People who own an automatic watch but don't wear it every day find it stopped, with the date to set again. They need a watch winder for one watch: a small box for a dressing table that turns the watch slowly through the day. Such a watch is wound by a weight inside it, which must hang while the watch turns around it. The owner wants to see the watch without opening the box, and to put it in and take it out in a few seconds. The box stands in a quiet, dry bedroom among good furniture, and must keep dust off the watch.

It runs from our stock 3 V DC adapter (barrel plug 5.5 x 2.1 mm, centre positive) or from cells sold in any supermarket.

We make small furniture and gift cases, with our own woodworking, finishing, upholstery and assembly. We buy from moulders, foundries, sheet-metal and machining shops, plastics and glass fabricators, leather and textile firms, electronics assemblers and parts dealers.

| Subject | Target or limit |
|---|---|
| Volume | 10,000 a year |
| Works cost | 60 euros at most |
| Size, shut, without plug | 200 wide, 210 deep, 240 mm high at most |
| Mass without watch | 2.5 kg at most |
| Watch | up to 200 g, 60 mm across, 20 mm thick |
| Closed band, inside | 165 to 185 mm round |
| Turns a day | 550 to 800 in either single direction; at least 1,300 using both |
| Speed | 10 rpm at most |
| Noise at 1 m | 30 dB(A) at most |
| One set of cells | 14 days at an ordinary setting |
| Cover | opens at least 90 degrees and stays open |
| Hand pressing on the edge of the watch's holder | 20 N, no damage |
| Box lifted by its open cover | 30 N, no damage |

**Design reasoning**

**What the watch asks of the drive**

The watch's weight must hang, so the turning axis cannot be vertical. A 200 g watch whose centre of mass sits 20 mm off the axis needs at most 0.2 x 9.81 x 20 = 39 N mm, with the axis level. I design for 40 N mm. Some movements wind one way only, so the motor must run both ways. A small 3 V motor runs at about 3,500 rpm; 10 rpm at the watch then needs a reduction of at least 350 to 1.

**How far to lean the watch**

With the axis level, the watch hangs with its full weight. But it then faces forwards only, needs a front door, and its weight no longer helps to seat it. I lean the watch's face 30 degrees from horizontal, towards someone sitting at the table. Then 0.87 of the weight presses the watch into its holder and half acts across the axis.

At 45 degrees the winding weight would pull harder, 0.71 of its weight. But I want the lid to part from the base parallel to the deck that carries the holder, so that the holder stands free when the lid is up. Over a 180 mm case a 45 degree seam climbs 180 mm. From the same 53.5 mm front rim it ends at 233.5 mm, which leaves 6.5 mm under the height limit: no room for a hinge leaf. At 30 degrees it ends at 157 mm, in a case 213 mm high.

**The case and its view**

Solid wood would need room to move with the seasons, and costs more than board. The cost limit decides for cherry-veneered MDF: 9 mm walls, and a 12 mm back for the hinge screws. The lid's sides and the floor are sawn; the other walls are routed, with rebates that leave 4.5 mm lips to cover the neighbours' ends. Where a rounded edge cuts through the veneer, it is stained to match. The floor is also 12 mm, for weight under the open lid.

The view runs over the top and down the front in one opening, 122 mm wide. Two flat panes would need a bar or a glued corner in the middle of the view. One 3 mm acrylic pane, laser-cut and bent hot, avoids that. Clear silicone holds it and seals its edge. Die-cut felt lines the lid.

The lid rests on the front rim only, with 0.4 mm of gap along the sides and back. Two brass friction hinges, 0.2 N m each, stop it at 100 degrees.

On a foot no longer than the case, a backward push of only about 2.3 N on the open lid's edge, 356 mm up, would tip the empty box. The hinges' friction alone can ask 0.4 / 0.21 = 1.9 N there. So a U-shaped plate of 2 mm stainless steel lies under the floor, on 1 mm of rubber. Its front band, 80 mm deep, is the ballast: 0.22 of the plate's 0.31 kg. Its two arms reach 28 mm out behind the back wall and move the tipping edge back by 31 mm. Against tipping there are now:

- the case as it was: 2.3 x 356 = 820 N mm
- the longer reach: 21 N x 31 mm = 650 N mm
- the plate's weight, less the rubber it replaces: 320 N mm
- together 1,790 N mm, so a push of 1,790 / 356 = 5.0 N

**Holding the watch**

The band closes round a sprung cushion: two ABS frame halves that telescope by 28 mm, a steel coil spring, foam and a sewn cloth cover. It is 206 mm round when free and 150 mm when squeezed, since each millimetre of stroke takes two off the girth.

The cushion is 60.5 mm wide and goes into a slot of 57.6 mm, so the foam grips without a latch. Down the slope the watch pulls 0.2 x 9.81 x 0.5 = 1 N; I estimate the grip at over 3 N, even with the shortest band. The clasp hangs in a channel between two ledges.

The cushion, 88 by 60.5 mm, has a half-diagonal of 53.4 mm. That sets the bowl, 57.5 mm in radius at its mouth, and so an ABS cup about 130 mm across at its foot. The cup has 16 mm to each side wall. An ABS insert forms the slot, and keys in the cup's floor turn it.

**Slow, quiet and safe to grab**

A worm gives a large reduction in one stage, but usually cannot be driven backwards, so a hand that turns the cup would load its teeth. A bought gearmotor puts its fastest gears beside the motor, where they are loudest, and still needs a clutch. I use a soft round belt first, then three spur stages:

- belt 38/10 = 3.8
- gears (60/12)³ = 125
- together 475 to 1, so about 3,500 / 475 = 7.4 rpm at 3 V

The belt passes little of the motor's buzz to the gears and slips if the cup is forced, at an estimated 0.9 N m on the cup. That saves a clutch. The 40 N mm asks 40 / 475 = 0.08 N mm of the motor before losses, against 0.5 rated.

The gears have module 0.8 and stand on three axes 28.9 mm apart, with two wheels sharing one pin. The two cluster gears have one shape. One is acetal and the other nylon, and unlike plastics meet at each mesh.

The acetal carrier is also the gearbox's upper half. It hangs under the deck and holds two sintered bronze bushes in one collar. An 8 mm steel shaft carries the cup. A hand may press the rim with 20 N at any slant. The rim lies 61 mm out and 57 mm above the shaft's clip groove, so the lever is at most 83 mm. In the 6 mm groove that is 20 x 83 / 21.2 = 78 MPa. Even five times that at the groove's sharp corners, 390 MPa, is under the 440 MPa yield of drawn bar.

**Settings and supply**

An aluminium knob on a five-position switch chooses standby, 650 turns clockwise, 650 anticlockwise, 900 both ways or 1,500 both ways. A small controller board is to spread the turns over the day; the model shows it bare, without chip, motor driver or plugs yet. Two AA cells sit in a bought case let into the back from outside, beside the adapter's socket. The socket's centre pin is positive, as the adapter needs, and plugging in cuts off the cells.

**Who makes what**

At 10,000 a year, moulds pay for the cup, insert, gears, housings and cushion frame; all but the gears get even walls and draft. Shaft and knob are turned; the foot plate is laser-cut. Motor, switch, socket, battery case, hinges, bushes, belt, pins and screws are bought, and the holes follow their sizes.

**Putting it together**

1. Glue the base round its floor; add cleats, battery seat, foot plate and rubber pad; fit socket and battery case.
2. Build the gears in their cover, and the shaft in the carrier; join them and screw them under the deck.
3. Fit switch, dial, board and knob, then cup and insert.
4. Plug in the leads and lower the deck onto its cleats. Its ends are cut upright, so it drops straight in. Its four screws lie outside the cup.
5. Build the cushion and push it in. Glue the lid, bed its pane and line it, then hinge it on.

**Check against the brief**

| Target | Verdict |
|---|---|
| 10,000 a year | not shown: the processes suit it, but shop hours must be worked out |
| Cost | not costed, to be priced against 60 euros before release; veneered board and the slipping belt serve it |
| Size | met: 180 wide, 208 deep over the foot plate, 213 mm high, of 200 x 210 x 240 |
| Mass | about 2.4 kg estimated, with the foot plate; to be weighed |
| Watch | size met: about 17 mm clear under the pane; grip at 200 g to be tested; a change in a few seconds to be timed |
| Band | met: 150 to 206 mm, for 165 to 185 |
| Turns | to be tested with the control software: set for 650 either way, 1,500 both; no sensor counts them, so run time must follow the voltage: uncorrected, sagging cells give 1,500 x 6.4 / 7.4 = 1,297, under 1,300 |
| Speed | met: 7.4 rpm at 3 V, about 8 on fresh cells, limit 10 |
| Noise | to be tested |
| Dust | to be tested: the 0.4 mm gap has no seal; if dust enters, it needs a soft strip |
| Cells | to be tested: 650 turns at about 6.4 rpm, as the cells sag, take 1.7 h a day; at an estimated 50 mA that is 85 mAh, some 23 days from 2,000 mAh |
| Cover | opening met: 100 degrees; hold to be tested, estimated from about 45 degrees up |
| 20 N press | shaft met, 78 MPa; cup and carrier to be tested |
| 30 N lift | to be tested: 7.5 N on each of four screws, before prying at the hinges' stop, which must be worked out first |

One weak spot I can't accept untried: with the lid open, a backward push of about 5 N on its edge still tips the case, and it can fall off the table. Before release a sample with its lid open must stay upright in ordinary handling. The limits leave little to add: 2 mm of depth and about 0.1 kg. If it tips, longer arms or a thicker plate need the buyer's leave, which isn't in yet.

Weak spots that stay open:

- At 30 degrees only half of gravity turns the winding weight, so stiff movements must be tried; if any stops, the deck must be steeper.
- Belt slip and cushion grip rest on usual values for rubber and foam; both must be measured.
- The motor's brushes run some 600 h a year at 650 turns a day, and over twice that at 1,500; their life must be tested against the years the buyer wants, still to be asked.
- The control software has still to be run on its chip.

design.py (build123d, millimetres) builds the pieces and their assembly, and ends with product, the parts list, where each made piece names the folder of its shop programs. Part 1 of 2:

FILE: design.py
"""Single watch winder: a veneered case with a bent window, and a cup that a belt and three gear stages turn."""
from math import acos, asin, cos, pi, radians, sin, sqrt, tan

from build123d import *


# Case
SIZE, HEIGHT, ROUND = 180, 213, 4
WALL = 9
BACK = 12  # takes the hinge screws
LIP = 4.5  # what a rebate leaves standing
FIT = 0.1  # glue line
SLOPE, SEAM_FRONT = 30, 53.5  # the lid parts from the base on this slope
SEAM_GAP, SEAM_BREAK = 0.4, 0.5  # the lid rests on the front rim; the seam's feather edges are broken at the front and on the base
FLOOR = 12  # its weight steadies the case under the open lid
PAD, PAD_INSET = 3, 3  # the foot plate and the rubber under it
FOOT_T, FOOT_BACK, FOOT_BAND, FOOT_ARM = 2, 28, 80, 24  # the band weighs down the front, and the arms reach out behind the case, against tipping with the lid open
OPENING, SILL, OPENING_BACK, CORNER = 122, 84, 62, 3
PANE, PANE_LAP, PANE_ROOM = 3, 5, 3  # thickness, and lap and room behind the wood
LINING = 1
HALF, INNER, RISE = SIZE / 2, SIZE / 2 - WALL, tan(radians(SLOPE))
SEAM_MID, SEAM_BACK = SEAM_FRONT + HALF * RISE, SEAM_FRONT + SIZE * RISE
EAVES, CEILING = HEIGHT - LIP, HEIGHT - WALL
PANE_SEAT = PANE_LAP + PANE_ROOM

# Fittings in the back
HINGE_X, HINGE_L, HINGE_W, HINGE_T, KNUCKLE, LID_OPEN = 50, 40, 25, 2, 6, 100
HINGE_HOLES = [(-13, 13), (13, 13)]
HINGE_PIN, HINGE_PILOT, HINGE_PILOT_DEPTH = 3, 1.8, 9
POWER_Z = 45
POWER_Y = POWER_Z - SEAM_BACK
JACK_X, JACK_HOLE, JACK_FLATS, JACK_RECESS, JACK_SUNK = 45, 12.2, 11.2, 18, 4  # M12 socket for a 5.5 x 2.1 barrel plug
BATTERY_X, BATTERY_L, BATTERY_W, BATTERY_H, BATTERY_R, BATTERY_PROUD = -20, 67, 35, 18.5, 1.5, 3
BATTERY_PLAY, RELIEF_D = 0.2, 7
RELIEF_AT = (BATTERY_X + BATTERY_L / 2 + 2, POWER_Y + 11.5)  # passes the battery's leads, and a blade to lever its case out
SEAT_W, SEAT_H, SEAT_DEPTH = 50, 2 * (POWER_Z - PAD - FLOOR), BATTERY_H - BATTERY_PROUD - BACK
CELL_D, CELL_L, CELL_X, CELL_Y, CELL_Z = 14.3, 50.3, -6, 7.6, 8.9  # AA

# Deck; from here on z runs along the cup's axis, from the deck's top
DECK_T, DECK_SUNK, DECK_PLAY, CUP_UPHILL = 6, 9, 0.3, 12
DECK_FRONT, DECK_REAR = ((y - DECK_SUNK * sin(radians(SLOPE))) / cos(radians(SLOPE)) - CUP_UPHILL for y in (DECK_PLAY - INNER, HALF - BACK - DECK_PLAY))
CLEAT_W, CLEAT_H, CLEAT_L, CLEAT_Y, CLEAT_SUNK = 20, 15, 160, -24, 2
CLEAT_X, DECK_SCREW_Y, CLEAT_PILOT = INNER + CLEAT_SUNK - CLEAT_W / 2, 59, 2.1
DECK_SCREWS = [(i * CLEAT_X, CLEAT_Y + j * DECK_SCREW_Y) for i in (-1, 1) for j in (-1, 1)]
COLLAR_HOLE, SCREW_HOLE, SCREW_SINK = 19, 3.2, 6
KNOB_AT, KNOB_D, KNOB_Z, KNOB_H, KNOB_CHAMFER = (46, -77), 19, 2, 22, 0.4
KNOB_SKIRT, KNOB_SKIRT_DEPTH, KNOB_BORE, KNOB_BORE_DEPTH, KNOB_SCREW_Z = 17, 4, 6.1, 18, 10  # 6 mm shaft with a flat
POINTER, POINTER_D, POINTER_DEPTH, POINTER_Z = 225, 1.5, 0.7, 19
DIAL_D, DIAL_T, TICK_FROM, TICK_TO, TICK_W, TICK_DEPTH = 38, 0.76, 13, 17, 0.2, 0.3
POSITIONS, DETENT = 5, 30
SWITCH_HOLE, SWITCH_RECESS, SWITCH_PANEL, PEG_X, PEG_HOLE = 10.2, 28, 3, 10.5, 3.1
SWITCH_H, SWITCH_RING, SWITCH_POLES, TERMINAL_ANGLE, TERMINAL_HOLE = 14.5, 21.5, 10, 15, 1.6
BOARD_LEFT, BOARD_RIGHT, BOARD_W, BOARD_T, BOARD_R = -62, 15, 32, 1.6, 2
BOARD_Z, BOARD_SCREWS, BOARD_ARM = -SWITCH_PANEL - SWITCH_H, [Vector(x, -66) for x in (2, 30)], 24
POWER_PLUG, MOTOR_PLUG, PLUG_INSET = -8, 6, 6.5
POWER_PITCH, MOTOR_PITCH = 2.5, 2  # JST EH and JST PH: neither plug mates with the other's header

# Cup and insert
DRAFT, BOWL_DRAFT, SKIN = 1, 3, 2
CUP_R, CUP_FOOT, CUP_TOP, RIM, CUP_TURN = 64, 2, 59, 6.5, 37  # pushed askew, the skirt lands on the deck
CUP_FLOOR, HUB_D, HUB_FOOT, RIB, RIB_H = 13.5, 12.5, 4.5, 1.2, 7
INSERT_T, INSERT_TOP, PADS, SLOT = 1.5, 58, 54.5, 57.6  # pads and slot are measured over their covers
LEDGE, CHANNEL, CHANNEL_FLOOR = 27, 32, 20  # the cushion lies on two ledges, with the clasp in the channel between them
WELL, KEY_L, KEY_H, PLAY = 11, 80, 7, 0.2
FLAP_L, FLAP_H, MAT_L = 88, 27, 100
INSERT_R = CUP_R - RIM - PLAY
PAD_R = INSERT_R - INSERT_T - 0.5

# Cushion; x runs along the band. It is 206 round, and 150 with the slider pushed home
CUSHION_L, CUSHION_W, CUSHION_T = 88, 60.5, 32  # free sizes; the slot squeezes the foam by about 3 in all
CUSHION_END, CUSHION_LEAN, CUSHION_EDGE, CLOTH = 13, 10, 3, 1
ALLOWANCE, SLIT = 6, 0.5  # the cover's seams
FRAME_L, FRAME_W, FRAME_T, FRAME_R, FRAME_EDGE, FRAME_SKIN, FRAME_DRAFT = 72, 44, 16, 5, 2, 1.6, 0.5
STROKE, POST_W, POST_L = 28, 6, 19
HOOK_W, HOOK_L, HOOK_H = 6, 3, 0.9
BODY_L, SLIDER_L, SLIDER_INSET = FRAME_L - STROKE, FRAME_L - FRAME_SKIN - STROKE, FRAME_SKIN + 0.6
SPRING_D, SPRING_WIRE, SPRING_COILS, SPRING_FREE, SPRING_L = 8, 0.6, 22, 84, FRAME_L - 2 * FRAME_SKIN

# Drive
MODULE, PINION, WHEEL, SHIFT, BACKLASH, FACE, WEB = 0.8, 12, 60, 0.3, 0.16, 4, 1.6
CENTRES = MODULE * (PINION + WHEEL) / 2 + 0.1
PIN_D, PIN_L, GEAR_HUB, HUB_PROUD, PINION_TOP, END_PLAY, GEAR_PLAY = 3, 30, 6, 0.4, 10.8, 0.3, 0.6
# The soft belt, stretched 4 %, pulls 0.3 N on the motor. If the cup is forced, it slips at about 0.9 N m there, before a flat or tooth yields
BELT_D, BELT_SMALL, BELT_LARGE, BELT_CENTRES, GROOVE_LIP = 1.2, 10, 38, 38, 0.8
RATIO = BELT_LARGE / BELT_SMALL * (WHEEL / PINION) ** 3
PROGRAMS = [(0, "STANDBY"), (650, "CLOCKWISE"), (650, "ANTICLOCKWISE"), (900, "BOTH"), (1500, "BOTH")]  # turns a day at each tick of the dial
PULLEY_BORE = 1.97  # reamed; pressed on the motor's 2 mm shaft
PINS = [(CENTRES, 0), (CENTRES / 2, -CENTRES * sqrt(3) / 2)]
MIDDLE = Vector(CENTRES / 2, -CENTRES * sqrt(3) / 6)
MOTOR_AT, MOTOR_SCREW_Y = (CENTRES - BELT_CENTRES, 0), 8.5
COLLAR_TOP, COLLAR_D, PLATE_TOP, MOUNT_R, BOSS_D, BOSS_PILOT = 0, 16, -13, 22, 6, 2.3
BUSH_D, BUSH_L, BUSH_FLANGE, BUSH_T = 12, 8, 16, 2
CRUSH, CRUSH_RIB = 0.2, 1  # ribs grip each bush
LOCK_T = 0.5  # wave washers
BOX_R, EAR_OUT, EAR_D, REGISTER_H = 29, 4.5, 9, 2
EARS = [MIDDLE + Vector(CENTRES * sqrt(3) / 6 + BOX_R + EAR_OUT, 0).rotate(Axis.Z, a) for a in (90, 210, 330)]
MOUNTS = [Vector(MOUNT_R, 0).rotate(Axis.Z, a) for a in (90, 210, 330)]
PLATE = PLATE_TOP - SKIN
OUTPUT_Z = PLATE - BUSH_T - END_PLAY - HUB_PROUD - FACE  # each wheel's underside
SECOND_Z = OUTPUT_Z + FACE - PINION_TOP
FIRST_Z = SECOND_Z - 5.5
PULLEY_Z = FIRST_Z - 5.5
BOX_FLOOR = PULLEY_Z - 2.5
MOTOR_Z, PIN_Z = BOX_FLOOR - SKIN, BOX_FLOOR - 2
PIN_SOCKET = PIN_Z + PIN_L + GEAR_PLAY  # blind holes trap each pin at both ends
SHAFT_D, SHAFT_FLAT, GROOVE_D, GROOVE_W, CLIP_T, SHAFT_CHAMFER = 7.98, 3, 6, 0.8, 0.7, 0.4  # f7 in the bushes; grooves to DIN 6799
SHAFT_TAP, SHAFT_DRILL = 8, 11
GROOVES = [OUTPUT_Z - GROOVE_W - 0.1, COLLAR_TOP + BUSH_T]
SHAFT_FOOT = GROOVES[0] - 1.2
FLATS = [(SHAFT_FOOT, PLATE - BUSH_T - END_PLAY), (HUB_FOOT - 0.5, CUP_FLOOR)]

UP, DOWN = (Align.CENTER, Align.CENTER, Align.MIN), (Align.CENTER, Align.CENTER, Align.MAX)
TAPER = tan(radians(DRAFT))


def span(x, y, z):
    """A block between two values on each axis."""
    return Solid.make_box(abs(x[1] - x[0]), abs(y[1] - y[0]), abs(z[1] - z[0])).moved(Pos(min(x), min(y), min(z)))


def boss(d, root, tip, draft=DRAFT):
    """A drafted round boss, d across at its tip."""
    return Solid.make_cone(d / 2 + abs(tip - root) * tan(radians(draft)), d / 2, abs(tip - root), Plane((0, 0, root), z_dir=(0, 0, tip - root)))


def rod(d, start, end):
    return Solid.make_cylinder(d / 2, abs(end - start), Plane.XY.offset(min(start, end)))


def pilot(d, depth):
    """A drilled hole with its point, from z = 0 down."""
    point = d / 2 / tan(radians(59))
    return rod(d, 0, point - depth) + Solid.make_cone(0, d / 2, point, Plane.XY.offset(-depth))


# ---------------------------------------------------------------- Case. A panel's outer face lies on z = 0.

def end_wall(thick, low, high, lean, keep):
    """Front or back, y = 0 on the seam: round edges, rebates for the sides, and the seam's bevel."""
    with BuildPart() as wall:
        add(span((-HALF, HALF), (low, high), (-thick, 0)))
        fillet(wall.edges().filter_by(Axis.Y).group_by(Axis.Z)[-1], ROUND)
        for side in (-1, 1):
            add(span((side * INNER, side * HALF), (low, high), (-thick, -LIP)), mode=Mode.SUBTRACT)
        split(bisect_by=Plane.XZ.rotated((180 + lean, 0, 0)), keep=keep)
    return wall.part


def floor_rebate(foot, thick):
    return span((-HALF, HALF), (foot, foot + FLOOR), (-thick, -LIP))


def make_base_front():
    with BuildPart() as wall:
        add(end_wall(WALL, PAD - SEAM_FRONT, WALL * RISE - SEAM_BREAK, SLOPE, Keep.BOTTOM))
        add(floor_rebate(PAD - SEAM_FRONT, WALL), mode=Mode.SUBTRACT)
    return wall.part


def hinge_pilots(way, seam=0):
    return [(side * HINGE_X + x, way * y - seam) for side in (-1, 1) for x, y in HINGE_HOLES]


def make_base_back():
    with BuildPart() as wall:
        add(end_wall(BACK, PAD - SEAM_BACK, -SEAM_BREAK, -SLOPE, Keep.BOTTOM))
        add(floor_rebate(PAD - SEAM_BACK, BACK), mode=Mode.SUBTRACT)
        with BuildSketch(), Locations((BATTERY_X, POWER_Y)):
            RectangleRounded(BATTERY_L + 2 * BATTERY_PLAY, BATTERY_W + 2 * BATTERY_PLAY, BATTERY_R + FIT)
        extrude(amount=-BACK, mode=Mode.SUBTRACT)
        with Locations(RELIEF_AT):
            Hole(RELIEF_D / 2)
        with BuildSketch(), Locations((JACK_X, POWER_Y)):  # two flats keep the socket from turning
            Circle(JACK_HOLE / 2)
            Rectangle(JACK_RECESS, JACK_FLATS, mode=Mode.INTERSECT)
        extrude(amount=-BACK, mode=Mode.SUBTRACT)
        with Locations((JACK_X, POWER_Y)):
            Hole(JACK_RECESS / 2, JACK_SUNK)
        with Locations(*hinge_pilots(-1)):
            add(pilot(HINGE_PILOT, HINGE_PILOT_DEPTH), mode=Mode.SUBTRACT)
    return wall.part


def make_battery_seat():
    """Stands on the floor and bridges the back's opening; the battery case is taped to the bottom of its groove."""
    with BuildPart() as seat:
        Box(SEAT_W, SEAT_H, WALL, align=DOWN)
        Box(SEAT_W, BATTERY_W + 2 * BATTERY_PLAY, SEAT_DEPTH, align=DOWN, mode=Mode.SUBTRACT)
    return seat.part


def base_side_outline(hand):
    end = HALF - LIP
    return [(-hand * end, 0), (hand * end, 0), (hand * end, SEAM_MID - PAD + end * RISE), (-hand * end, SEAM_MID - PAD - end * RISE)]


def cleat_groove(hand):
    """Middle, length, width and angle of the groove that houses a cleat."""
    middle = (ON_DECK * Pos(0, CLEAT_Y, -DECK_T - CLEAT_H / 2)).position
    return (hand * middle.Y, middle.Z - PAD), CLEAT_L + 2 * CORNER, CLEAT_H + 2 * FIT, hand * SLOPE


def base_side(hand):
    middle, length, width, angle = cleat_groove(hand)
    with BuildPart() as side:
        with BuildSketch():
            Polygon(*base_side_outline(hand)[::hand], align=None)
        extrude(amount=-WALL)
        add(floor_rebate(0, WALL), mode=Mode.SUBTRACT)
        with BuildSketch(Plane.XY.offset(-WALL)), Locations(middle):
            RectangleRounded(length, width, CORNER, rotation=angle)
        extrude(amount=CLEAT_SUNK, mode=Mode.SUBTRACT)
    return side.part


def make_base_left():
    return base_side(-1)


def make_base_right():
    return base_side(1)


def make_floor():
    with BuildPart() as floor:
        Box(SIZE - 2 * (LIP + FIT), SIZE - 2 * (LIP + FIT), FLOOR, align=UP)
    return floor.part


def foot_form(thick):
    """A band under the front, and two arms that reach out behind the case."""
    edge = HALF - PAD_INSET
    with BuildPart() as foot:
        add(span((-edge, edge), (-edge, HALF + FOOT_BACK), (0, thick)))
        add(span((FOOT_ARM - edge, edge - FOOT_ARM), (FOOT_BAND - edge, SIZE), (0, thick)), mode=Mode.SUBTRACT)
        fillet(foot.edges().filter_by(Axis.Z), CORNER)
    return foot.part


def make_foot_plate():
    return foot_form(FOOT_T)


def make_floor_pad():
    return foot_form(PAD - FOOT_T)


def make_cleat():
    with BuildPart() as cleat:
        Box(CLEAT_W, CLEAT_L, CLEAT_H, align=DOWN)
        with GridLocations(0, 2 * DECK_SCREW_Y, 1, 2):
            Hole(CLEAT_PILOT / 2)
    return cleat.part


def window_notch(edge, way, more, z):
    """The window's opening, or its rebate, running out of a panel from edge along y."""
    with BuildPart() as notch:
        add(span((-OPENING / 2 - more, OPENING / 2 + more), (edge - way * more, edge + way * SIZE), z))
        fillet(notch.edges().filter_by(Axis.Z), CORNER)
    return notch.part


def make_lid_front():
    with BuildPart() as wall:
        add(end_wall(WALL, SEAM_BREAK, EAVES - SEAM_FRONT, SLOPE, Keep.TOP))
        add(window_notch(SILL - SEAM_FRONT, 1, 0, (-WALL, 0)), mode=Mode.SUBTRACT)
        add(window_notch(SILL - SEAM_FRONT, 1, PANE_SEAT, (-WALL, PANE - WALL)), mode=Mode.SUBTRACT)
    return wall.part


def make_lid_back():
    with BuildPart() as wall:
        add(end_wall(BACK, -BACK, EAVES - SEAM_BACK - SEAM_GAP, -SLOPE, Keep.TOP))
        with Locations(*hinge_pilots(1, SEAM_GAP)):
            add(pilot(HINGE_PILOT, HINGE_PILOT_DEPTH), mode=Mode.SUBTRACT)
    return wall.part


def lid_side_outline(front, back, top, gap):
    return [(front, front * RISE + gap), (back, back * RISE + gap), (back, top - SEAM_MID), (front, top - SEAM_MID)]


LID_SIDE = lid_side_outline(LIP - HALF, HALF - LIP, EAVES, SEAM_GAP)


def make_lid_side():
    with BuildPart() as side:
        with BuildSketch():
            Polygon(*LID_SIDE, align=None)
        extrude(amount=-WALL)
    return side.part


def make_lid_top():
    with BuildPart() as top:
        Box(SIZE, SIZE, LIP, align=DOWN)
        fillet(top.edges().filter_by(Axis.Z) + top.edges().group_by(Axis.Z)[-1], ROUND)
        add(span((FIT - INNER, INNER - FIT), (FIT - INNER, HALF - BACK - FIT), (-WALL, -LIP)))
        add(window_notch(OPENING_BACK, -1, 0, (-WALL, 0)), mode=Mode.SUBTRACT)
        add(window_notch(OPENING_BACK, -1, PANE_SEAT, (-WALL, PANE - WALL)), mode=Mode.SUBTRACT)
    return top.part


PANE_W, PANE_TOP, PANE_FRONT = OPENING + 2 * PANE_LAP, INNER + OPENING_BACK + PANE_LAP, CEILING - SILL + PANE_LAP


def make_window():
    """Origin where the two inner faces would meet; bent to an inside radius of one thickness."""
    with BuildPart() as pane:
        with BuildSketch(Plane.YZ) as section:
            Polygon((0, 0), (PANE_TOP, 0), (PANE_TOP, PANE), (-PANE, PANE), (-PANE, -PANE_FRONT), (0, -PANE_FRONT), align=None)
            fillet(section.vertices().sort_by_distance((0, 0))[0], PANE)
            fillet(section.vertices().sort_by_distance((-PANE, PANE))[0], 2 * PANE)
        extrude(amount=PANE_W / 2, both=True)
        fillet(pane.edges().filter_by(Axis.Z).group_by(Axis.Y)[-1] + pane.edges().filter_by(Axis.Y).group_by(Axis.Z)[0], CORNER)
    return pane.part


def frame_outline(edge, window, open_end):
    """A lining round three sides of the window; it shows 1 mm beyond the wood."""
    outer, inner = INNER - LINING, OPENING / 2 - LINING
    return [(-outer, edge), (outer, edge), (outer, open_end), (inner, open_end), (inner, window), (-inner, window), (-inner, open_end), (-outer, open_end)]


LINING_HEM = 1.5  # the linings stop short of the seam
FRONT_LINING = frame_outline(WALL * RISE + LINING_HEM, SILL + LINING - SEAM_FRONT, CEILING - PANE - SEAM_FRONT)
TOP_LINING = frame_outline(HALF - BACK - LINING, OPENING_BACK - LINING, PANE - INNER)[::-1]
SIDE_LINING = lid_side_outline(-INNER, HALF - BACK, CEILING, LINING_HEM)
BACK_LINING = [(x * (INNER - LINING), y) for x, y in [(-1, LINING_HEM - BACK * RISE), (1, LINING_HEM - BACK * RISE), (1, CEILING - SEAM_BACK), (-1, CEILING - SEAM_BACK)]]


def lining(outline):
    with BuildPart() as felt:
        with BuildSketch():
            Polygon(*outline, align=None)
        extrude(amount=LINING)
    return felt.part


def make_front_lining():
    return lining(FRONT_LINING)


def make_top_lining():
    return lining(TOP_LINING)


def make_side_lining():
    return lining(SIDE_LINING)


def make_back_lining():
    return lining(BACK_LINING)


def make_deck():
    lean = DECK_T * RISE  # the ends stand upright in the case
    with BuildPart() as deck:
        with BuildSketch(Plane.YZ):
            Polygon((DECK_FRONT, 0), (DECK_FRONT - lean, -DECK_T), (DECK_REAR - lean, -DECK_T), (DECK_REAR, 0), align=None)
        extrude(amount=INNER - DECK_PLAY, both=True)
        Hole(COLLAR_HOLE / 2)
        with Locations(*MOUNTS):
            Hole(SCREW_HOLE / 2)
        with Locations(*DECK_SCREWS):
            CounterSinkHole(SCREW_HOLE / 2, SCREW_SINK / 2, counter_sink_angle=90)
        with Locations(KNOB_AT):
            Hole(SWITCH_HOLE / 2)
            add(rod(SWITCH_RECESS, -DECK_T, -SWITCH_PANEL), mode=Mode.SUBTRACT)
            with Locations((PEG_X, 0)):
                Hole(PEG_HOLE / 2)
    return deck.part


# ---------------------------------------------------------------- Cup and cushion

def shaft_seat(start, end):
    """A bore that fits the shaft and its two flats."""
    return rod(SHAFT_D + 0.08, start, end) & span((-SHAFT_FLAT - 0.04, SHAFT_FLAT + 0.04), (-SHAFT_D, SHAFT_D), (start, end))

def make_cup():
    crest, middle = CUP_TOP - RIM / 2, CUP_R - RIM / 2  # the rim's centre
    out, into = (crest - CUP_FOOT) * TAPER, (crest - CUP_FLOOR) * tan(radians(BOWL_DRAFT))
    floor = CUP_FLOOR + SKIN
    with BuildPart() as cup:
        with BuildSketch(Plane.XZ) as section:
            with BuildLine():
                Polyline((CUP_R, crest), (CUP_R + out, CUP_FOOT), (CUP_R + out - SKIN, CUP_FOOT), (CUP_R - SKIN, crest))
                ThreePointArc((CUP_R - SKIN, crest), (middle, CUP_TOP - SKIN), (CUP_R - RIM + SKIN, crest))
                Polyline((CUP_R - RIM + SKIN, crest), (CUP_R - RIM + SKIN - into, CUP_FLOOR), (0, CUP_FLOOR), (0, floor), (CUP_R - RIM - into, floor), (CUP_R - RIM, crest))
                ThreePointArc((CUP_R - RIM, crest), (middle, CUP_TOP), (CUP_R, crest))
            make_face()
            fillet(section.vertices().sort_by_distance((CUP_R - RIM + SKIN - into, CUP_FLOOR))[0], 1.5 * SKIN)
            fillet(section.vertices().sort_by_distance((CUP_R - RIM - into, floor))[0], SKIN / 2)
        revolve(axis=Axis.Z)
        add(boss(HUB_D, CUP_FLOOR, HUB_FOOT))
        with BuildSketch(Plane.XY.offset(CUP_FLOOR)), PolarLocations(0, 3):  # ribs under the floor
            Rectangle(1.6 * CUP_R, RIB)
        extrude(amount=-RIB_H, taper=DRAFT / 2)
        with BuildSketch(Plane.XY.offset(floor)), GridLocations(0, CHANNEL + 2 * INSERT_T + PLAY + RIB, 1, 2):  # keys that drive the insert
            Rectangle(KEY_L, RIB)
        extrude(amount=KEY_H, taper=DRAFT / 2)
        add(shaft_seat(HUB_FOOT, CUP_FLOOR), mode=Mode.SUBTRACT)
        Hole(SCREW_HOLE / 2)
    return cup.part

def insert_form(inset):
    """The insert's underside, or with the wall as inset its upper side: a round tray with a stepped slot between two pads."""
    wall = INSERT_T - inset
    pads, ledge, floor = PADS - LINING - wall, LEDGE - wall, CHANNEL_FLOOR - wall
    with BuildPart() as form:
        for width, top, bottom in ((SLOT + 2 * LINING, pads, ledge), (CHANNEL, ledge, floor)):
            with BuildSketch(Plane.XY.offset(top)):
                Rectangle(2 * CUP_R, width + 2 * wall)
            extrude(amount=bottom - top, taper=DRAFT / 2)
        add(span((-CUP_R, CUP_R), (-CUP_R, CUP_R), (pads, INSERT_TOP)))
        if inset:  # the covers fold over these edges
            fillet(form.edges().filter_by(Axis.X).sort_by_distance((0, 0, INSERT_TOP))[:2], LINING)
        add(boss(2 * (INSERT_R - inset - (INSERT_TOP - floor) * tan(radians(BOWL_DRAFT))), INSERT_TOP, floor, BOWL_DRAFT), mode=Mode.INTERSECT)
        add(boss(WELL + 2 * wall, floor, CUP_FLOOR + SKIN + inset))  # the screw's well
    return form.part


def make_insert():
    with BuildPart() as insert:
        add(insert_form(0))
        add(insert_form(INSERT_T), mode=Mode.SUBTRACT)
        Hole(SCREW_HOLE / 2)
    return insert.part


def make_pad_cover():
    """Lies on a pad, with its round edge against the insert's rim, and folds down the slot's wall; z = 0 on the pad."""
    wall, foot = SLOT / 2 + LINING, LINING - FLAP_H
    lean = -foot * tan(radians(DRAFT / 2))
    with BuildPart() as cover:
        with BuildSketch(Plane.YZ) as section:
            Polygon((wall, 0), (PAD_R + 1, 0), (PAD_R + 1, LINING), (wall - LINING, LINING), (wall - LINING - lean, foot), (wall - lean, foot), align=None)
            fillet(section.vertices().sort_by_distance((wall, 0))[0], LINING)
            fillet(section.vertices().sort_by_distance((wall - LINING, LINING))[0], 2 * LINING)
        extrude(amount=FLAP_L / 2, both=True)
        add(rod(2 * PAD_R, foot, LINING), mode=Mode.INTERSECT)
    return cover.part


def make_channel_mat():
    """Keeps the clasp off the channel's floor and the cup's screw."""
    with BuildPart() as mat:
        with BuildSketch():
            RectangleRounded(MAT_L, CHANNEL - 1, CORNER)
        extrude(amount=LINING)
    return mat.part


LEAN = radians(CUSHION_LEAN)
PEAK = (CUSHION_L / 2 - CUSHION_END) * tan(LEAN) + CUSHION_END / cos(LEAN)  # where two sloping faces would meet
CROWN_R = (PEAK - CUSHION_T / 2) / (1 / cos(LEAN) - 1)
COVER_W = CUSHION_W - 2 * CUSHION_EDGE
BETWEEN_SEAMS = COVER_W - 2 * ALLOWANCE
ACROSS = Rot(90, 0, 0)  # the cushion's cloth is drawn with z across the band


def oval(inset):
    """The cushion's section, less inset all round: crowned faces and round ends."""
    peak = PEAK - inset / cos(LEAN)
    with BuildSketch() as section:
        Polygon((peak / tan(LEAN), 0), (0, peak), (-peak / tan(LEAN), 0), (0, -peak), align=None)
        fillet(section.vertices().filter_by_position(Axis.Y, -1, 1), CUSHION_END - inset)
        fillet(section.vertices().filter_by_position(Axis.X, -1, 1), CROWN_R - inset)
    return section.sketch


def pillow(inset):
    """The cushion without its cover, less inset all round."""
    with BuildPart() as shape:
        extrude(oval(CLOTH + inset), amount=CUSHION_W / 2 - inset, both=True)
        fillet(shape.faces().filter_by(Axis.Z).edges(), CUSHION_EDGE - inset)
    return shape.part


def make_cushion_cover():
    """A strip round the cushion; its ends meet underneath, with their allowances turned in."""
    low, fold = -CUSHION_T / 2, SLIT / 2 + 2 * CLOTH
    with BuildPart() as cover:
        with BuildSketch() as section:
            add(oval(0) - oval(CLOTH))
            with Locations((0, low + CLOTH / 2)):
                Rectangle(SLIT + 2 * CLOTH, ALLOWANCE + CLOTH / 2, align=(Align.CENTER, Align.MIN))
            with Locations((0, low)):
                Rectangle(SLIT, CUSHION_T, mode=Mode.SUBTRACT)
            for side in (-1, 1):
                fillet(section.vertices().sort_by_distance((side * (SLIT / 2 + CLOTH), low + CLOTH))[0], CLOTH)
                fillet(section.vertices().sort_by_distance((side * SLIT / 2, low))[0], 2 * CLOTH)
        extrude(amount=COVER_W / 2, both=True)
        for side in (-1, 1):  # notched where the sides are sewn in
            add(span((-fold - CLOTH, fold + CLOTH), (2 * low, 0), (side * BETWEEN_SEAMS / 2, side * COVER_W)), mode=Mode.SUBTRACT)
    return cover.part


def make_cushion_side():
    """An oval panel; its allowance lies inside the cover's edge."""
    with BuildPart() as side:
        add(pillow(0))
        add(pillow(CLOTH), mode=Mode.SUBTRACT)
        split(bisect_by=Plane.XY.offset(BETWEEN_SEAMS / 2))
    return side.part


def frame_form(inset, start, end, edge=FRAME_EDGE):
    """The drafted section of the cushion's frame; z = 0 at a closed end."""
    with BuildPart() as form:
        with BuildSketch(Plane.XY.offset(start)):
            RectangleRounded(FRAME_T - 2 * inset, FRAME_W - 2 * inset, FRAME_R - inset)
        extrude(amount=end - start, taper=-FRAME_DRAFT)
        fillet(form.faces().sort_by(Axis.Z)[0].edges(), edge)
    return form.part


def frame_room(inset, length):
    return frame_form(inset + FRAME_SKIN, FRAME_SKIN, length, FRAME_EDGE - FRAME_SKIN)


def frame_half(inset, length):
    with BuildPart() as half:
        add(frame_form(inset, 0, length))
        add(frame_room(inset, length), mode=Mode.SUBTRACT)
        with BuildSketch(Plane.XY.offset(FRAME_SKIN)):  # the blade that guides the spring
            Rectangle(FRAME_SKIN, POST_W)
        extrude(amount=POST_L, taper=FRAME_DRAFT)
    return half.part


HOOK_SLOT = (FRAME_SKIN + 1, FRAME_SKIN + STROKE + HOOK_L + 1)


def make_cushion_body():
    with BuildPart() as body:
        add(frame_half(0, BODY_L))
        for side in (-1, 1):  # the hooks run in these slots
            add(span((side * FRAME_T / 4, side * FRAME_T), (-HOOK_W / 2 - 0.5, HOOK_W / 2 + 0.5), HOOK_SLOT), mode=Mode.SUBTRACT)
    return body.part


HOOK_Z = FRAME_L - HOOK_SLOT[1]


def make_cushion_slider():
    flank = FRAME_T / 2 - SLIDER_INSET + HOOK_Z * tan(radians(FRAME_DRAFT))
    with BuildPart() as slider:
        add(frame_half(SLIDER_INSET, SLIDER_L))
        with BuildSketch(Plane.XZ):
            Polygon((flank - 0.5, HOOK_Z), (flank + HOOK_H, HOOK_Z), (flank + HOOK_H, HOOK_Z + 0.5), (flank - 0.5, HOOK_Z + HOOK_L + 1), align=None)
            mirror(about=Plane.YZ)
        extrude(amount=HOOK_W / 2, both=True)
    return slider.part


BODY_END = Pos(FRAME_L / 2, 0, 0) * Rot(0, -90, 0)


def make_cushion_foam():
    """One of two like halves, above and below the frame. It is glued at the body's closed end only, so its whole length gives with the slider."""
    with BuildPart() as pad:
        add(ACROSS * pillow(CLOTH))
        extrude(ACROSS * oval(CLOTH), amount=BETWEEN_SEAMS / 2, both=True)
        split(bisect_by=Plane.XY)
        with PolarLocations(0, 2):
            add(BODY_END * frame_form(0, 0, FRAME_L / 2), mode=Mode.SUBTRACT)
    return pad.part


def make_cushion_spring():
    with BuildPart() as spring:
        Cylinder(SPRING_D / 2, SPRING_L, align=UP)
        Hole(SPRING_D / 2 - SPRING_WIRE)
    return spring.part


# ---------------------------------------------------------------- Drive

def toothed(teeth, shift, phase):
    """An involute spur gear's outline, 20 degrees, with a tooth at phase pitches from x."""
    pressure, pitch = radians(20), MODULE * teeth / 2
    base, root, tip = pitch * cos(pressure), pitch + MODULE * (shift - 1.25), pitch + MODULE * (shift + 1)
    half = (MODULE * (pi / 2 + 2 * shift * tan(pressure)) - BACKLASH / 2) / (2 * pitch) + tan(pressure) - pressure

    def flank(r, tooth, side):
        roll = acos(min(1, base / r))
        angle = 2 * pi * (tooth + phase) / teeth + side * (half - tan(roll) + roll)
        return r * cos(angle), r * sin(angle)

    start = max(base, root)
    with BuildSketch() as gear:
        with BuildLine():
            for k in range(teeth):
                for side in (-1, 1):
                    ThreePointArc(*[flank(r, k, side) for r in (start, (start + tip) / 2, tip)])
                    if root < base:
                        Line(flank(root, k, side), flank(base, k, side))
                RadiusArc(flank(tip, k, -1), flank(tip, k, 1), -tip)
                RadiusArc(flank(root, k, 1), flank(root, k + 1, -1), -root)
        make_face()
    return gear.sketch


WEB_LOW, WEB_HIGH = (FACE - WEB) / 2, (FACE + WEB) / 2


def webbed(blank, rim_bore):
    """Thins a wheel to its web inside the rim."""
    return blank - rod(rim_bore, 0, WEB_LOW) - rod(rim_bore, WEB_HIGH, FACE)


def wheel():
    with BuildPart() as blank:
        extrude(toothed(WHEEL, -SHIFT, 0.5), amount=FACE, dir=(0, 0, 1))
    return webbed(blank.part, MODULE * WHEEL - 6)


def with_pinion(blank, top):
    with BuildPart() as gear:
        add(blank)
        add(rod(GEAR_HUB, -HUB_PROUD, WEB_LOW))
        extrude(Pos(0, 0, WEB_HIGH) * toothed(PINION, SHIFT, 0), amount=top - WEB_HIGH, dir=(0, 0, 1))
        Hole((PIN_D + PLAY) / 2)
    return gear.part


def make_cluster_gear():
    return with_pinion(wheel(), PINION_TOP)


def make_output_wheel():
    with BuildPart() as gear:
        add(wheel())
        add(rod(HUB_D, 0, FACE + HUB_PROUD))
        add(shaft_seat(0, FACE + HUB_PROUD), mode=Mode.SUBTRACT)
    return gear.part


def sheave(d):
    """A disc with a 60 degree groove for the belt, whose middle runs at diameter d."""
    rim, floor = d / 2 + GROOVE_LIP, d / 2 - BELT_D / 2 - 0.1
    half = lambda r: (r - d / 2 + BELT_D) * tan(radians(30))
    with BuildPart() as disc:
        with BuildSketch(Plane.XZ):
            Polygon((0, 0), (rim, 0), (rim, FACE / 2 - half(rim)), (floor, FACE / 2 - half(floor)), (floor, FACE / 2 + half(floor)), (rim, FACE / 2 + half(rim)), (rim, FACE), (0, FACE), align=None)
        revolve(axis=Axis.Z)
    return disc.part


def make_pulley():
    return with_pinion(webbed(sheave(BELT_LARGE), BELT_LARGE - 5), SECOND_Z - HUB_PROUD - PULLEY_Z)


def make_motor_pulley():
    with BuildPart() as pulley:
        add(sheave(BELT_SMALL))
        add(rod(5, -2, 0))
        Hole(PULLEY_BORE / 2)
    return pulley.part


def gearbox_plan(r, z):
    """The outline r outside the three axes."""
    with BuildSketch(Plane.XY.offset(z)) as plan:
        Polygon((0, 0), *PINS[::-1], align=None)
        offset(amount=r)
    return plan.sketch


def eared_plate(top):
    with BuildPart() as plate:
        extrude(gearbox_plan(BOX_R, top), amount=-SKIN)
        with BuildSketch(Plane.XY.offset(top)), Locations(MIDDLE), PolarLocations((EARS[0] - MIDDLE).length - EAR_OUT, 3, 90):
            RectangleRounded(2 * EAR_OUT + EAR_D, EAR_D, CORNER)
        extrude(amount=-SKIN)
    return plate.part


def make_carrier():
    """The gearbox's upper half: it hangs under the deck and carries both bushes in one collar."""
    seat, waist = BUSH_L - BUSH_T, (COLLAR_TOP + PLATE) / 2
    with BuildPart() as carrier:
        add(eared_plate(PLATE_TOP))
        extrude(gearbox_plan(BOX_R - SKIN - PLAY, PLATE) - gearbox_plan(BOX_R - SKIN - PLAY - RIB, PLATE), amount=-REGISTER_H)
        add(boss(COLLAR_D, PLATE_TOP, COLLAR_TOP))
        with BuildSketch(Plane.XY.offset(PLATE_TOP)), PolarLocations(MOUNT_R / 2, 3, 90):
            Rectangle(MOUNT_R, RIB)
        extrude(amount=-DECK_T - PLATE_TOP - 1, taper=DRAFT / 2)
        with BuildSketch(Plane.XY.offset(PLATE_TOP)), Locations(*BOARD_SCREWS), Locations((0, BOARD_ARM / 2)):  # the arms that carry the board
            SlotCenterToCenter(BOARD_ARM, EAR_D, rotation=90)
        extrude(amount=-SKIN)
        with Locations(*BOARD_SCREWS):
            add(boss(BOSS_D, PLATE, BOARD_Z))
        for places, low, top in ((MOUNTS, PLATE, -DECK_T), (EARS, PLATE, -DECK_T - 0.5), (BOARD_SCREWS, BOARD_Z, BOARD_Z + 9)):
            with Locations(*places):
                add(boss(BOSS_D, PLATE_TOP, top))
                add(boss(BOSS_PILOT, top, low, DRAFT / 2), mode=Mode.SUBTRACT)
        for at, gear in zip(PINS, (SECOND_Z, FIRST_Z)):
            with Locations(at):
                add(boss(BOSS_D, PLATE, gear + PINION_TOP + GEAR_PLAY))
                add(boss(BOSS_D, PLATE_TOP, PIN_SOCKET + SKIN))
                add(boss(PIN_D + 0.04, gear + PINION_TOP + GEAR_PLAY, PIN_SOCKET), mode=Mode.SUBTRACT)
        with BuildSketch(Plane.XY.offset(PIN_SOCKET)), Locations(PINS[1]):  # one socket is a slot, in line with the other
            SlotCenterToCenter(2 * PLAY, PIN_D + 0.04, rotation=60)
        extrude(amount=FIRST_Z + PINION_TOP + GEAR_PLAY - PIN_SOCKET, taper=-DRAFT, mode=Mode.SUBTRACT)
        for end, way in ((COLLAR_TOP, -1), (PLATE, 1)):
            add(boss(BUSH_D + 0.05, end, end + way * seat, DRAFT / 2), mode=Mode.SUBTRACT)
            with PolarLocations((BUSH_D - CRUSH + CRUSH_RIB) / 2, 8):
                add(rod(CRUSH_RIB, end + way, end + way * seat))
            add(boss(BUSH_D - 1, end + way * seat, waist), mode=Mode.SUBTRACT)
    return carrier.part


def make_gearbox_cover():
    with BuildPart() as cover:
        add(eared_plate(PLATE))
        extrude(gearbox_plan(BOX_R, PLATE - SKIN), amount=MOTOR_Z - PLATE + SKIN, taper=DRAFT)
        extrude(gearbox_plan(BOX_R - SKIN, PLATE), amount=BOX_FLOOR - PLATE, taper=DRAFT, mode=Mode.SUBTRACT)
        with Locations(*EARS):
            Hole(SCREW_HOLE / 2)
        for at, gear in zip(PINS, (PULLEY_Z, FIRST_Z)):
            with Locations(at):
                add(boss(BOSS_D + 0.5, BOX_FLOOR, gear - HUB_PROUD))
                add(boss(BOSS_D, MOTOR_Z, PIN_Z - 1.5))
                add(rod(PIN_D - 0.03, PIN_Z, gear), mode=Mode.SUBTRACT)
        with Locations(MOTOR_AT):
            Hole(6.1 / 2)  # centres the 300-size motor's boss
            with GridLocations(0, 2 * MOTOR_SCREW_Y, 1, 2):
                Hole(2.3 / 2)
    return cover.part


def make_shaft():
    with BuildPart() as shaft:
        add(rod(SHAFT_D, SHAFT_FOOT, CUP_FLOOR))
        chamfer(shaft.edges().filter_by(GeomType.CIRCLE), SHAFT_CHAMFER)
        for z in GROOVES:
            add(rod(2 * SHAFT_D, z, z + GROOVE_W) - rod(GROOVE_D, z, z + GROOVE_W), mode=Mode.SUBTRACT)
        for flat in FLATS:
            with PolarLocations(0, 2):
                add(span((SHAFT_FLAT, SHAFT_D), (-SHAFT_D, SHAFT_D), flat), mode=Mode.SUBTRACT)
        with Locations((0, 0, CUP_FLOOR)):
            add(pilot(2.5, SHAFT_DRILL) + rod(3, 0, -SHAFT_TAP), mode=Mode.SUBTRACT)  # M3
    return shaft.part


# ---------------------------------------------------------------- Controls

def make_knob():
    with BuildPart() as knob:
        Cylinder(KNOB_D / 2, KNOB_H, align=UP)
        chamfer(knob.edges().group_by(Axis.Z)[-1], KNOB_CHAMFER)
        add(rod(KNOB_SKIRT, 0, KNOB_SKIRT_DEPTH), mode=Mode.SUBTRACT)
        add(Rot(180, 0, 0) * pilot(KNOB_BORE, KNOB_BORE_DEPTH), mode=Mode.SUBTRACT)
        add(Pos(0, 0, KNOB_SCREW_Z) * Rot(-90, 0, 0) * rod(3, 0, KNOB_D), mode=Mode.SUBTRACT)  # M3 set screw
        add(Rot(0, 0, POINTER) * Pos(KNOB_D / 2, 0, POINTER_Z) * Rot(0, 90, 0) * pilot(POINTER_D, POINTER_DEPTH), mode=Mode.SUBTRACT)
    return knob.part


TICKS = [POINTER - k * DETENT for k in range(POSITIONS)]


def make_dial():
    with BuildPart() as dial:
        Cylinder(DIAL_D / 2, DIAL_T, align=UP)
        Hole(SWITCH_HOLE / 2)
        for angle in TICKS:
            add(Rot(0, 0, angle) * span((TICK_FROM, TICK_TO), (-TICK_W / 2, TICK_W / 2), (DIAL_T - TICK_DEPTH, DIAL_T)), mode=Mode.SUBTRACT)
    return dial.part


# Numbered the way the knob turns: 1 to 12 round the ring, then the commons 13 (for 1 to 6) and 14 (for 7 to 12)
TERMINALS = [Rot(0, 0, TERMINAL_ANGLE - k * 360 / n) * Pos(d / 2, 0) for d, n in ((SWITCH_RING, 12), (SWITCH_POLES, 2)) for k in range(n)]
BOARD_HOLES = [at - KNOB_AT for at in BOARD_SCREWS]


def make_control_board():
    """The bare board, about the switch's axis."""
    with BuildPart() as board:
        add(span((BOARD_LEFT, BOARD_RIGHT), (-BOARD_W / 2, BOARD_W / 2), (0, BOARD_T)))
        fillet(board.edges().filter_by(Axis.Z), BOARD_R)
        with Locations(*TERMINALS):
            Hole(TERMINAL_HOLE / 2)
        with Locations(*BOARD_HOLES):
            Hole(SCREW_HOLE / 2)
    return board.part



def turned(*profile):
    with BuildPart() as part:
        with BuildSketch(Plane.XZ):
            Polygon(*profile, align=None)
        revolve(axis=Axis.Z)
    return part.part


def recessed(screw, top, d):
    arm = span((-0.5 * d, 0.5 * d), (-0.1 * d, 0.1 * d), (top - 0.35 * d, top))
    return screw - arm - Rot(0, 0, 90) * arm


def wood_screw(d, length):
    return recessed(turned((0, 0), (d, 0), (d / 2, -d / 2), (d / 2, 1.2 * d - length), (0.1, -length), (0, -length)), 0, d)


def pan_screw(d, length, head, high, point):
    return recessed(turned((0, high), (0.3 * head, high), (head / 2, high / 2), (head / 2, 0), (d / 2, 0), (d / 2, point - length), (d / 2 - point / 2, -length), (0, -length)), high, d)


def washer(d, bore, thick):
    return rod(d, 0, thick) - rod(bore, 0, thick)


def make_set_screw():
    return turned((0, 0), (1.5, 0), (1.5, -5.65), (1.15, -6), (0, -6)) - extrude(RegularPolygon(0.75, 6, major_radius=False), -2)


def make_cup_screw():
    with BuildPart() as screw:
        add(turned((0, 1.65), (1.3, 1.65), (2.2, 1.15), (2.85, 0.4), (2.85, 0), (1.5, 0), (1.5, -9.6), (1.2, -10), (0, -10)))
        with BuildSketch(Plane.XY.offset(1.65)):
            RegularPolygon(1, 6, major_radius=False)
        extrude(amount=-1, mode=Mode.SUBTRACT)
    return screw.part


def make_clip():
    return rod(12, 0, CLIP_T) - rod(GROOVE_D, 0, CLIP_T) - span((-6, 0), (-2.63, 2.63), (0, CLIP_T))


def make_bush():
    return turned((4, BUSH_T), (BUSH_FLANGE / 2, BUSH_T), (BUSH_FLANGE / 2, 0), (BUSH_D / 2, 0), (BUSH_D / 2, BUSH_T - BUSH_L + 0.4), (BUSH_D / 2 - 0.4, BUSH_T - BUSH_L), (4, BUSH_T - BUSH_L))


def make_belt():
    lean = asin((BELT_SMALL - BELT_LARGE) / 2 / BELT_CENTRES)
    small, large = ((x + d / 2 * sin(lean), d / 2 * cos(lean)) for x, d in ((0, BELT_SMALL), (BELT_CENTRES, BELT_LARGE)))
    with BuildPart() as belt:
        with BuildLine() as middle:
            Line(small, large)
            ThreePointArc(large, (BELT_CENTRES + BELT_LARGE / 2, 0), (large[0], -large[1]))
            Line((large[0], -large[1]), (small[0], -small[1]))
            ThreePointArc((small[0], -small[1]), (-BELT_SMALL / 2, 0), small)
        with BuildSketch(Plane(origin=small, z_dir=(cos(lean), -sin(lean), 0))):
            Circle(BELT_D / 2)
        sweep(path=middle.wire())
    return belt.part


MOTOR_L, MOTOR_TAB_X = 12.3, 8

def make_motor():
    with BuildPart() as motor:
        add(turned((0, -2.2), (1.02, -2.2), (1.02, 1.2), (3, 1.2), (3, 0), (11.4, 0), (12.2, -0.8), (12.2, -9.8), (11.7, -9.8), (11.7, -MOTOR_L), (3, -MOTOR_L), (3, -13.5), (0, -13.5)))
        with GridLocations(2 * MOTOR_TAB_X, 0, 2, 1):
            add(span((-0.2, 0.2), (-1.2, 1.2), (-MOTOR_L - 2.5, -MOTOR_L)))
        with GridLocations(2 * MOTOR_SCREW_Y, 0, 2, 1):
            add(rod(2, -3, 0), mode=Mode.SUBTRACT)
    return motor.part


def make_switch():
    with BuildPart() as body:
        add(turned((0, -SWITCH_H), (13, -SWITCH_H), (13, -8.7), (12.2, -8.7), (12.2, 0), (5, 0), (5, 7.5), (4.5, 8), (3.05, 8), (3.05, -4), (0, -4)))
        add(Pos(PEG_X, 0) * rod(2.8, 0, 1.8))
    return body.part


def make_switch_shaft():
    return rod(6, -4, 20) - span((-3, 3), (1.5, 3), (10, 20))


def make_switch_terminals():
    return Compound([at * span((-0.25, 0.25), (-0.6, 0.6), (-SWITCH_H - 3.8, -SWITCH_H)) for at in TERMINALS])


NUT_SEAT = 2  # both panel nuts are drawn for a 2 mm panel


def nut(bore, start, high, turn):
    with BuildPart() as hexagon:
        with BuildSketch(Plane.XY.offset(start)):
            RegularPolygon(14 / 2, 6, major_radius=False, rotation=turn)
            Circle(bore / 2, mode=Mode.SUBTRACT)
        extrude(amount=high)
    return hexagon.part


def make_switch_nut():
    return nut(10, NUT_SEAT + 0.5, 2, 0) + rod(16, NUT_SEAT, NUT_SEAT + 0.5) - rod(10, 0, 5)


JACK_L, JACK_TAGS = 14, (0, -4, 4)  # centre pin, sleeve, break contact


def make_jack():
    return (rod(12, -JACK_L, 0) & span((-6, 6), (-5.5, 5.5), (-JACK_L, 0))) + rod(13.8, 0, 2) - rod(6.3, -8, 2)


def make_jack_contacts():
    return Compound([rod(2, -8, 1), *[span((-1.1, 1.1), (y - 0.2, y + 0.2), (-JACK_L - 4.5, -JACK_L)) for y in JACK_TAGS]])

BATTERY_SWITCH_X, BATTERY_LID_L, LEAD_Y, LEAD_Z, LEAD_L = 27.5, 55, (12.5, 10.5), 4, 4


def dovetail(play):
    with BuildPart() as tail:
        with BuildSketch(Plane.YZ.offset(-BATTERY_L / 2)), Locations((0, BATTERY_H)):
            Polygon((BATTERY_W / 2 - 1 - play, -1.8), (BATTERY_W / 2 - 2 - play, 0), (2 + play - BATTERY_W / 2, 0), (1 + play - BATTERY_W / 2, -1.8), align=None)
        extrude(amount=BATTERY_LID_L)
    return tail.part


def make_battery_case():
    with BuildPart() as case:
        with BuildSketch():
            RectangleRounded(BATTERY_L, BATTERY_W, BATTERY_R)
        extrude(amount=BATTERY_H)
        add(span((CELL_X - 26, CELL_X + 26), (-15.3, 15.3), (CELL_Z - CELL_D / 2, BATTERY_H - 1)), mode=Mode.SUBTRACT)
        add(dovetail(0), mode=Mode.SUBTRACT)
        with Locations((BATTERY_SWITCH_X, 0, BATTERY_H)):
            Box(3.6, 7.8, 3.4, mode=Mode.SUBTRACT)
    return case.part


def make_battery_lid():
    with BuildPart() as lid:
        add(dovetail(0.1))
        with Locations((10 - BATTERY_L / 2, 0, BATTERY_H)), GridLocations(2, 0, 5, 1):
            Box(0.8, 14, 1, mode=Mode.SUBTRACT)  # thumb grip
    return lid.part


def make_battery_contacts():
    along = Rot(0, 90, 0)
    return Compound([*[Pos(CELL_X, y, CELL_Z) * along * rod(4, end * (CELL_L / 2 - 0.2), end * 26) for y in (-CELL_Y, CELL_Y) for end in (-1, 1)],
                     *[Pos(BATTERY_L / 2, y, LEAD_Z) * along * rod(1.4, 0, LEAD_L) for y in LEAD_Y]])


def make_cell():
    return turned((0, 0), (6.75, 0), (CELL_D / 2, 0.5), (CELL_D / 2, 48.6), (6.75, 49.1), (2.55, 49.1), (2.55, CELL_L), (0, CELL_L))


def hinge_leaf(own):
    """A leaf that lies on the back, toward +y; its shoulder meets the other leaf's when the lid is open."""
    axis, lean, pitch = KNUCKLE / 2, radians(90 - LID_OPEN / 2), HINGE_L / 3
    with BuildPart() as leaf:
        with BuildSketch(Plane.YZ):
            Polygon((0, 0), (HINGE_W, 0), (HINGE_W, HINGE_T), (7, HINGE_T), (6 * cos(lean), axis + 6 * sin(lean)), (0, axis), align=None)
        extrude(amount=HINGE_L / 2, both=True)
        fillet(leaf.edges().filter_by(Axis.Z).group_by(Axis.Y)[-1], 3)
        for k in (-1, 0, 1):
            with Locations(Location((k * pitch, 0, axis), (0, 90, 0))):
                if abs(k) == own:
                    Cylinder(KNUCKLE / 2 - 0.1, pitch - 0.1)
                else:
                    Cylinder(KNUCKLE / 2 + 0.1, pitch + 0.1, mode=Mode.SUBTRACT)
        with Locations(*[(x, y, HINGE_T) for x, y in HINGE_HOLES]):
            CounterSinkHole(2.7 / 2, 5 / 2, counter_sink_angle=90)
    return leaf.part


def hinge_pin(d):
    return Pos(0, 0, KNUCKLE / 2) * Rot(0, 90, 0) * rod(d, -HINGE_L / 2, HINGE_L / 2)


# ---------------------------------------------------------------- Places

ON_DECK = Pos(0, 0, SEAM_MID) * Rot(SLOPE, 0, 0) * Pos(0, CUP_UPHILL, -DECK_SUNK)

if __name__ == "__main__":
    front = Pos(0, -HALF, SEAM_FRONT) * Rot(90, 0, 0)
    back = Pos(0, HALF, SEAM_BACK) * Rot(90, 0, 0) * Rot(0, 180, 0)
    facing_right, facing_left = Rot(90, 90, 0), Rot(90, -90, 0)
    hinges = [back * Pos(x, 0) for x in (-HINGE_X, HINGE_X)]
    jack = back * Pos(JACK_X, POWER_Y, -JACK_SUNK)
    battery = back * Pos(BATTERY_X, POWER_Y, BATTERY_PROUD - BATTERY_H)
    cup = ON_DECK * Rot(0, 0, CUP_TURN)
    well = cup * Pos(0, 0, CUP_FLOOR + SKIN + INSERT_T)
    cushion = cup * Pos(0, 0, LEDGE + CUSHION_T / 2)
    body_end, slider_end = cushion * BODY_END, cushion * Rot(0, 0, 180) * BODY_END
    motor = ON_DECK * Pos(*MOTOR_AT, MOTOR_Z) * Rot(0, 0, 90)
    dial = ON_DECK * Pos(*KNOB_AT)
    switch = dial * Pos(0, 0, -SWITCH_PANEL)
    board = dial * Pos(0, 0, BOARD_Z - BOARD_T)
    flip = Rot(180, 0, 0)
    output_turn = CUP_TURN % (360 / WHEEL)  # the train's angles follow from the cup's
    second_turn, first_turn, pulley_turn = (output_turn * (-WHEEL / PINION) ** n for n in (1, 2, 3))

    lid_side, side_lining, cleat, cluster = make_lid_side(), make_side_lining(), make_cleat(), make_cluster_gear()
    pad_cover, foam, cushion_side = make_pad_cover(), make_cushion_foam(), make_cushion_side()
    box_leaf, lid_leaf = Rot(0, 0, 180) * hinge_leaf(1) + hinge_pin(HINGE_PIN), hinge_leaf(0) - hinge_pin(HINGE_PIN + 0.04)
    hinge_screw, deck_screw, cell, bush, clip = wood_screw(2.5, 10), wood_screw(3, 16), make_cell(), make_bush(), make_clip()
    carrier_screw, cover_screw, motor_screw = pan_screw(2.9, 13, 5.5, 2.4, 2.3), pan_screw(2.9, 9.5, 5.5, 2.4, 2.3), pan_screw(2, 4, 4, 1.6, 0.3)
    pin = turned((0, 0), (1.2, 0), (PIN_D / 2, 0.3), (PIN_D / 2, PIN_L - 0.3), (1.2, PIN_L), (0, PIN_L))

    assembly = Compound(children=[
        front * make_base_front(),  # Base front-1
        back * make_base_back(),  # Base back-1
        Pos(-HALF, 0, PAD) * facing_left * make_base_left(),  # Base left-1
        Pos(HALF, 0, PAD) * facing_right * make_base_right(),  # Base right-1
        Pos(0, 0, PAD) * make_floor(),  # Floor-1
        Pos(0, 0, PAD - FOOT_T) * make_foot_plate(),  # Foot plate-1
        Location() * make_floor_pad(),  # Floor pad-1
        *[ON_DECK * Pos(side * CLEAT_X, CLEAT_Y, -DECK_T) * cleat for side in (-1, 1)],  # Cleat
        front * make_lid_front(),  # Lid front-1
        back * Pos(0, SEAM_GAP) * make_lid_back(),  # Lid back-1
        *[Pos(x, 0, SEAM_MID) * facing_right * lid_side for x in (-INNER, HALF)],  # Lid side
        Pos(0, 0, HEIGHT) * make_lid_top(),  # Lid top-1
        Pos(0, -INNER, CEILING) * make_window(),  # Window-1
        front * Pos(0, 0, -WALL - LINING) * make_front_lining(),  # Front lining-1
        Pos(0, 0, CEILING - LINING) * make_top_lining(),  # Top lining-1
        back * Pos(0, 0, -BACK - LINING) * make_back_lining(),  # Back lining-1
        *[Pos(x, 0, SEAM_MID) * facing_right * side_lining for x in (-INNER, INNER - LINING)],  # Side lining
        *[at * box_leaf for at in hinges],  # Hinge box leaf
        *[at * lid_leaf for at in hinges],  # Hinge lid leaf
        *[back * Pos(x, y, HINGE_T) * hinge_screw for x, y in hinge_pilots(-1) + hinge_pilots(1)],  # Hinge screw
        jack * make_jack(),  # Power socket-1
        jack * make_jack_contacts(),  # Power socket contacts-1
        jack * Pos(0, 0, JACK_SUNK - BACK + NUT_SEAT) * nut(12.04, -NUT_SEAT, -4.3, 30),  # Power socket nut-1
        back * Pos(BATTERY_X, POWER_Y, -BACK) * make_battery_seat(),  # Battery seat-1
        battery * make_battery_case(),  # Battery case-1
        battery * make_battery_contacts(),  # Battery contacts-1
        battery * make_battery_lid(),  # Battery lid-1
        battery * Pos(BATTERY_SWITCH_X, -1.5, BATTERY_H) * Box(3.4, 4.8, 3.4),  # Battery switch-1
        *[battery * Pos(CELL_X - way * CELL_L / 2, way * CELL_Y, CELL_Z) * Rot(0, 90 * way, 0) * cell for way in (-1, 1)],  # Cell
        ON_DECK * make_deck(),  # Deck-1
        *[ON_DECK * Pos(at) * deck_screw for at in DECK_SCREWS],  # Deck screw
        ON_DECK * make_carrier(),  # Carrier-1
        *[ON_DECK * Pos(at) * carrier_screw for at in MOUNTS],  # Carrier screw
        *[ON_DECK * at * bush for at in (Pos(0, 0, COLLAR_TOP), Pos(0, 0, PLATE) * flip)],  # Bush
        ON_DECK * make_gearbox_cover(),  # Gearbox cover-1
        *[ON_DECK * Pos(at) * Pos(0, 0, PLATE - SKIN) * flip * cover_screw for at in EARS],  # Cover screw
        *[ON_DECK * Pos(*at, PIN_Z) * pin for at in PINS],  # Gear pin
        motor * make_motor(),  # Motor-1
        motor * rod(2, -2.1, 8),  # Motor shaft-1
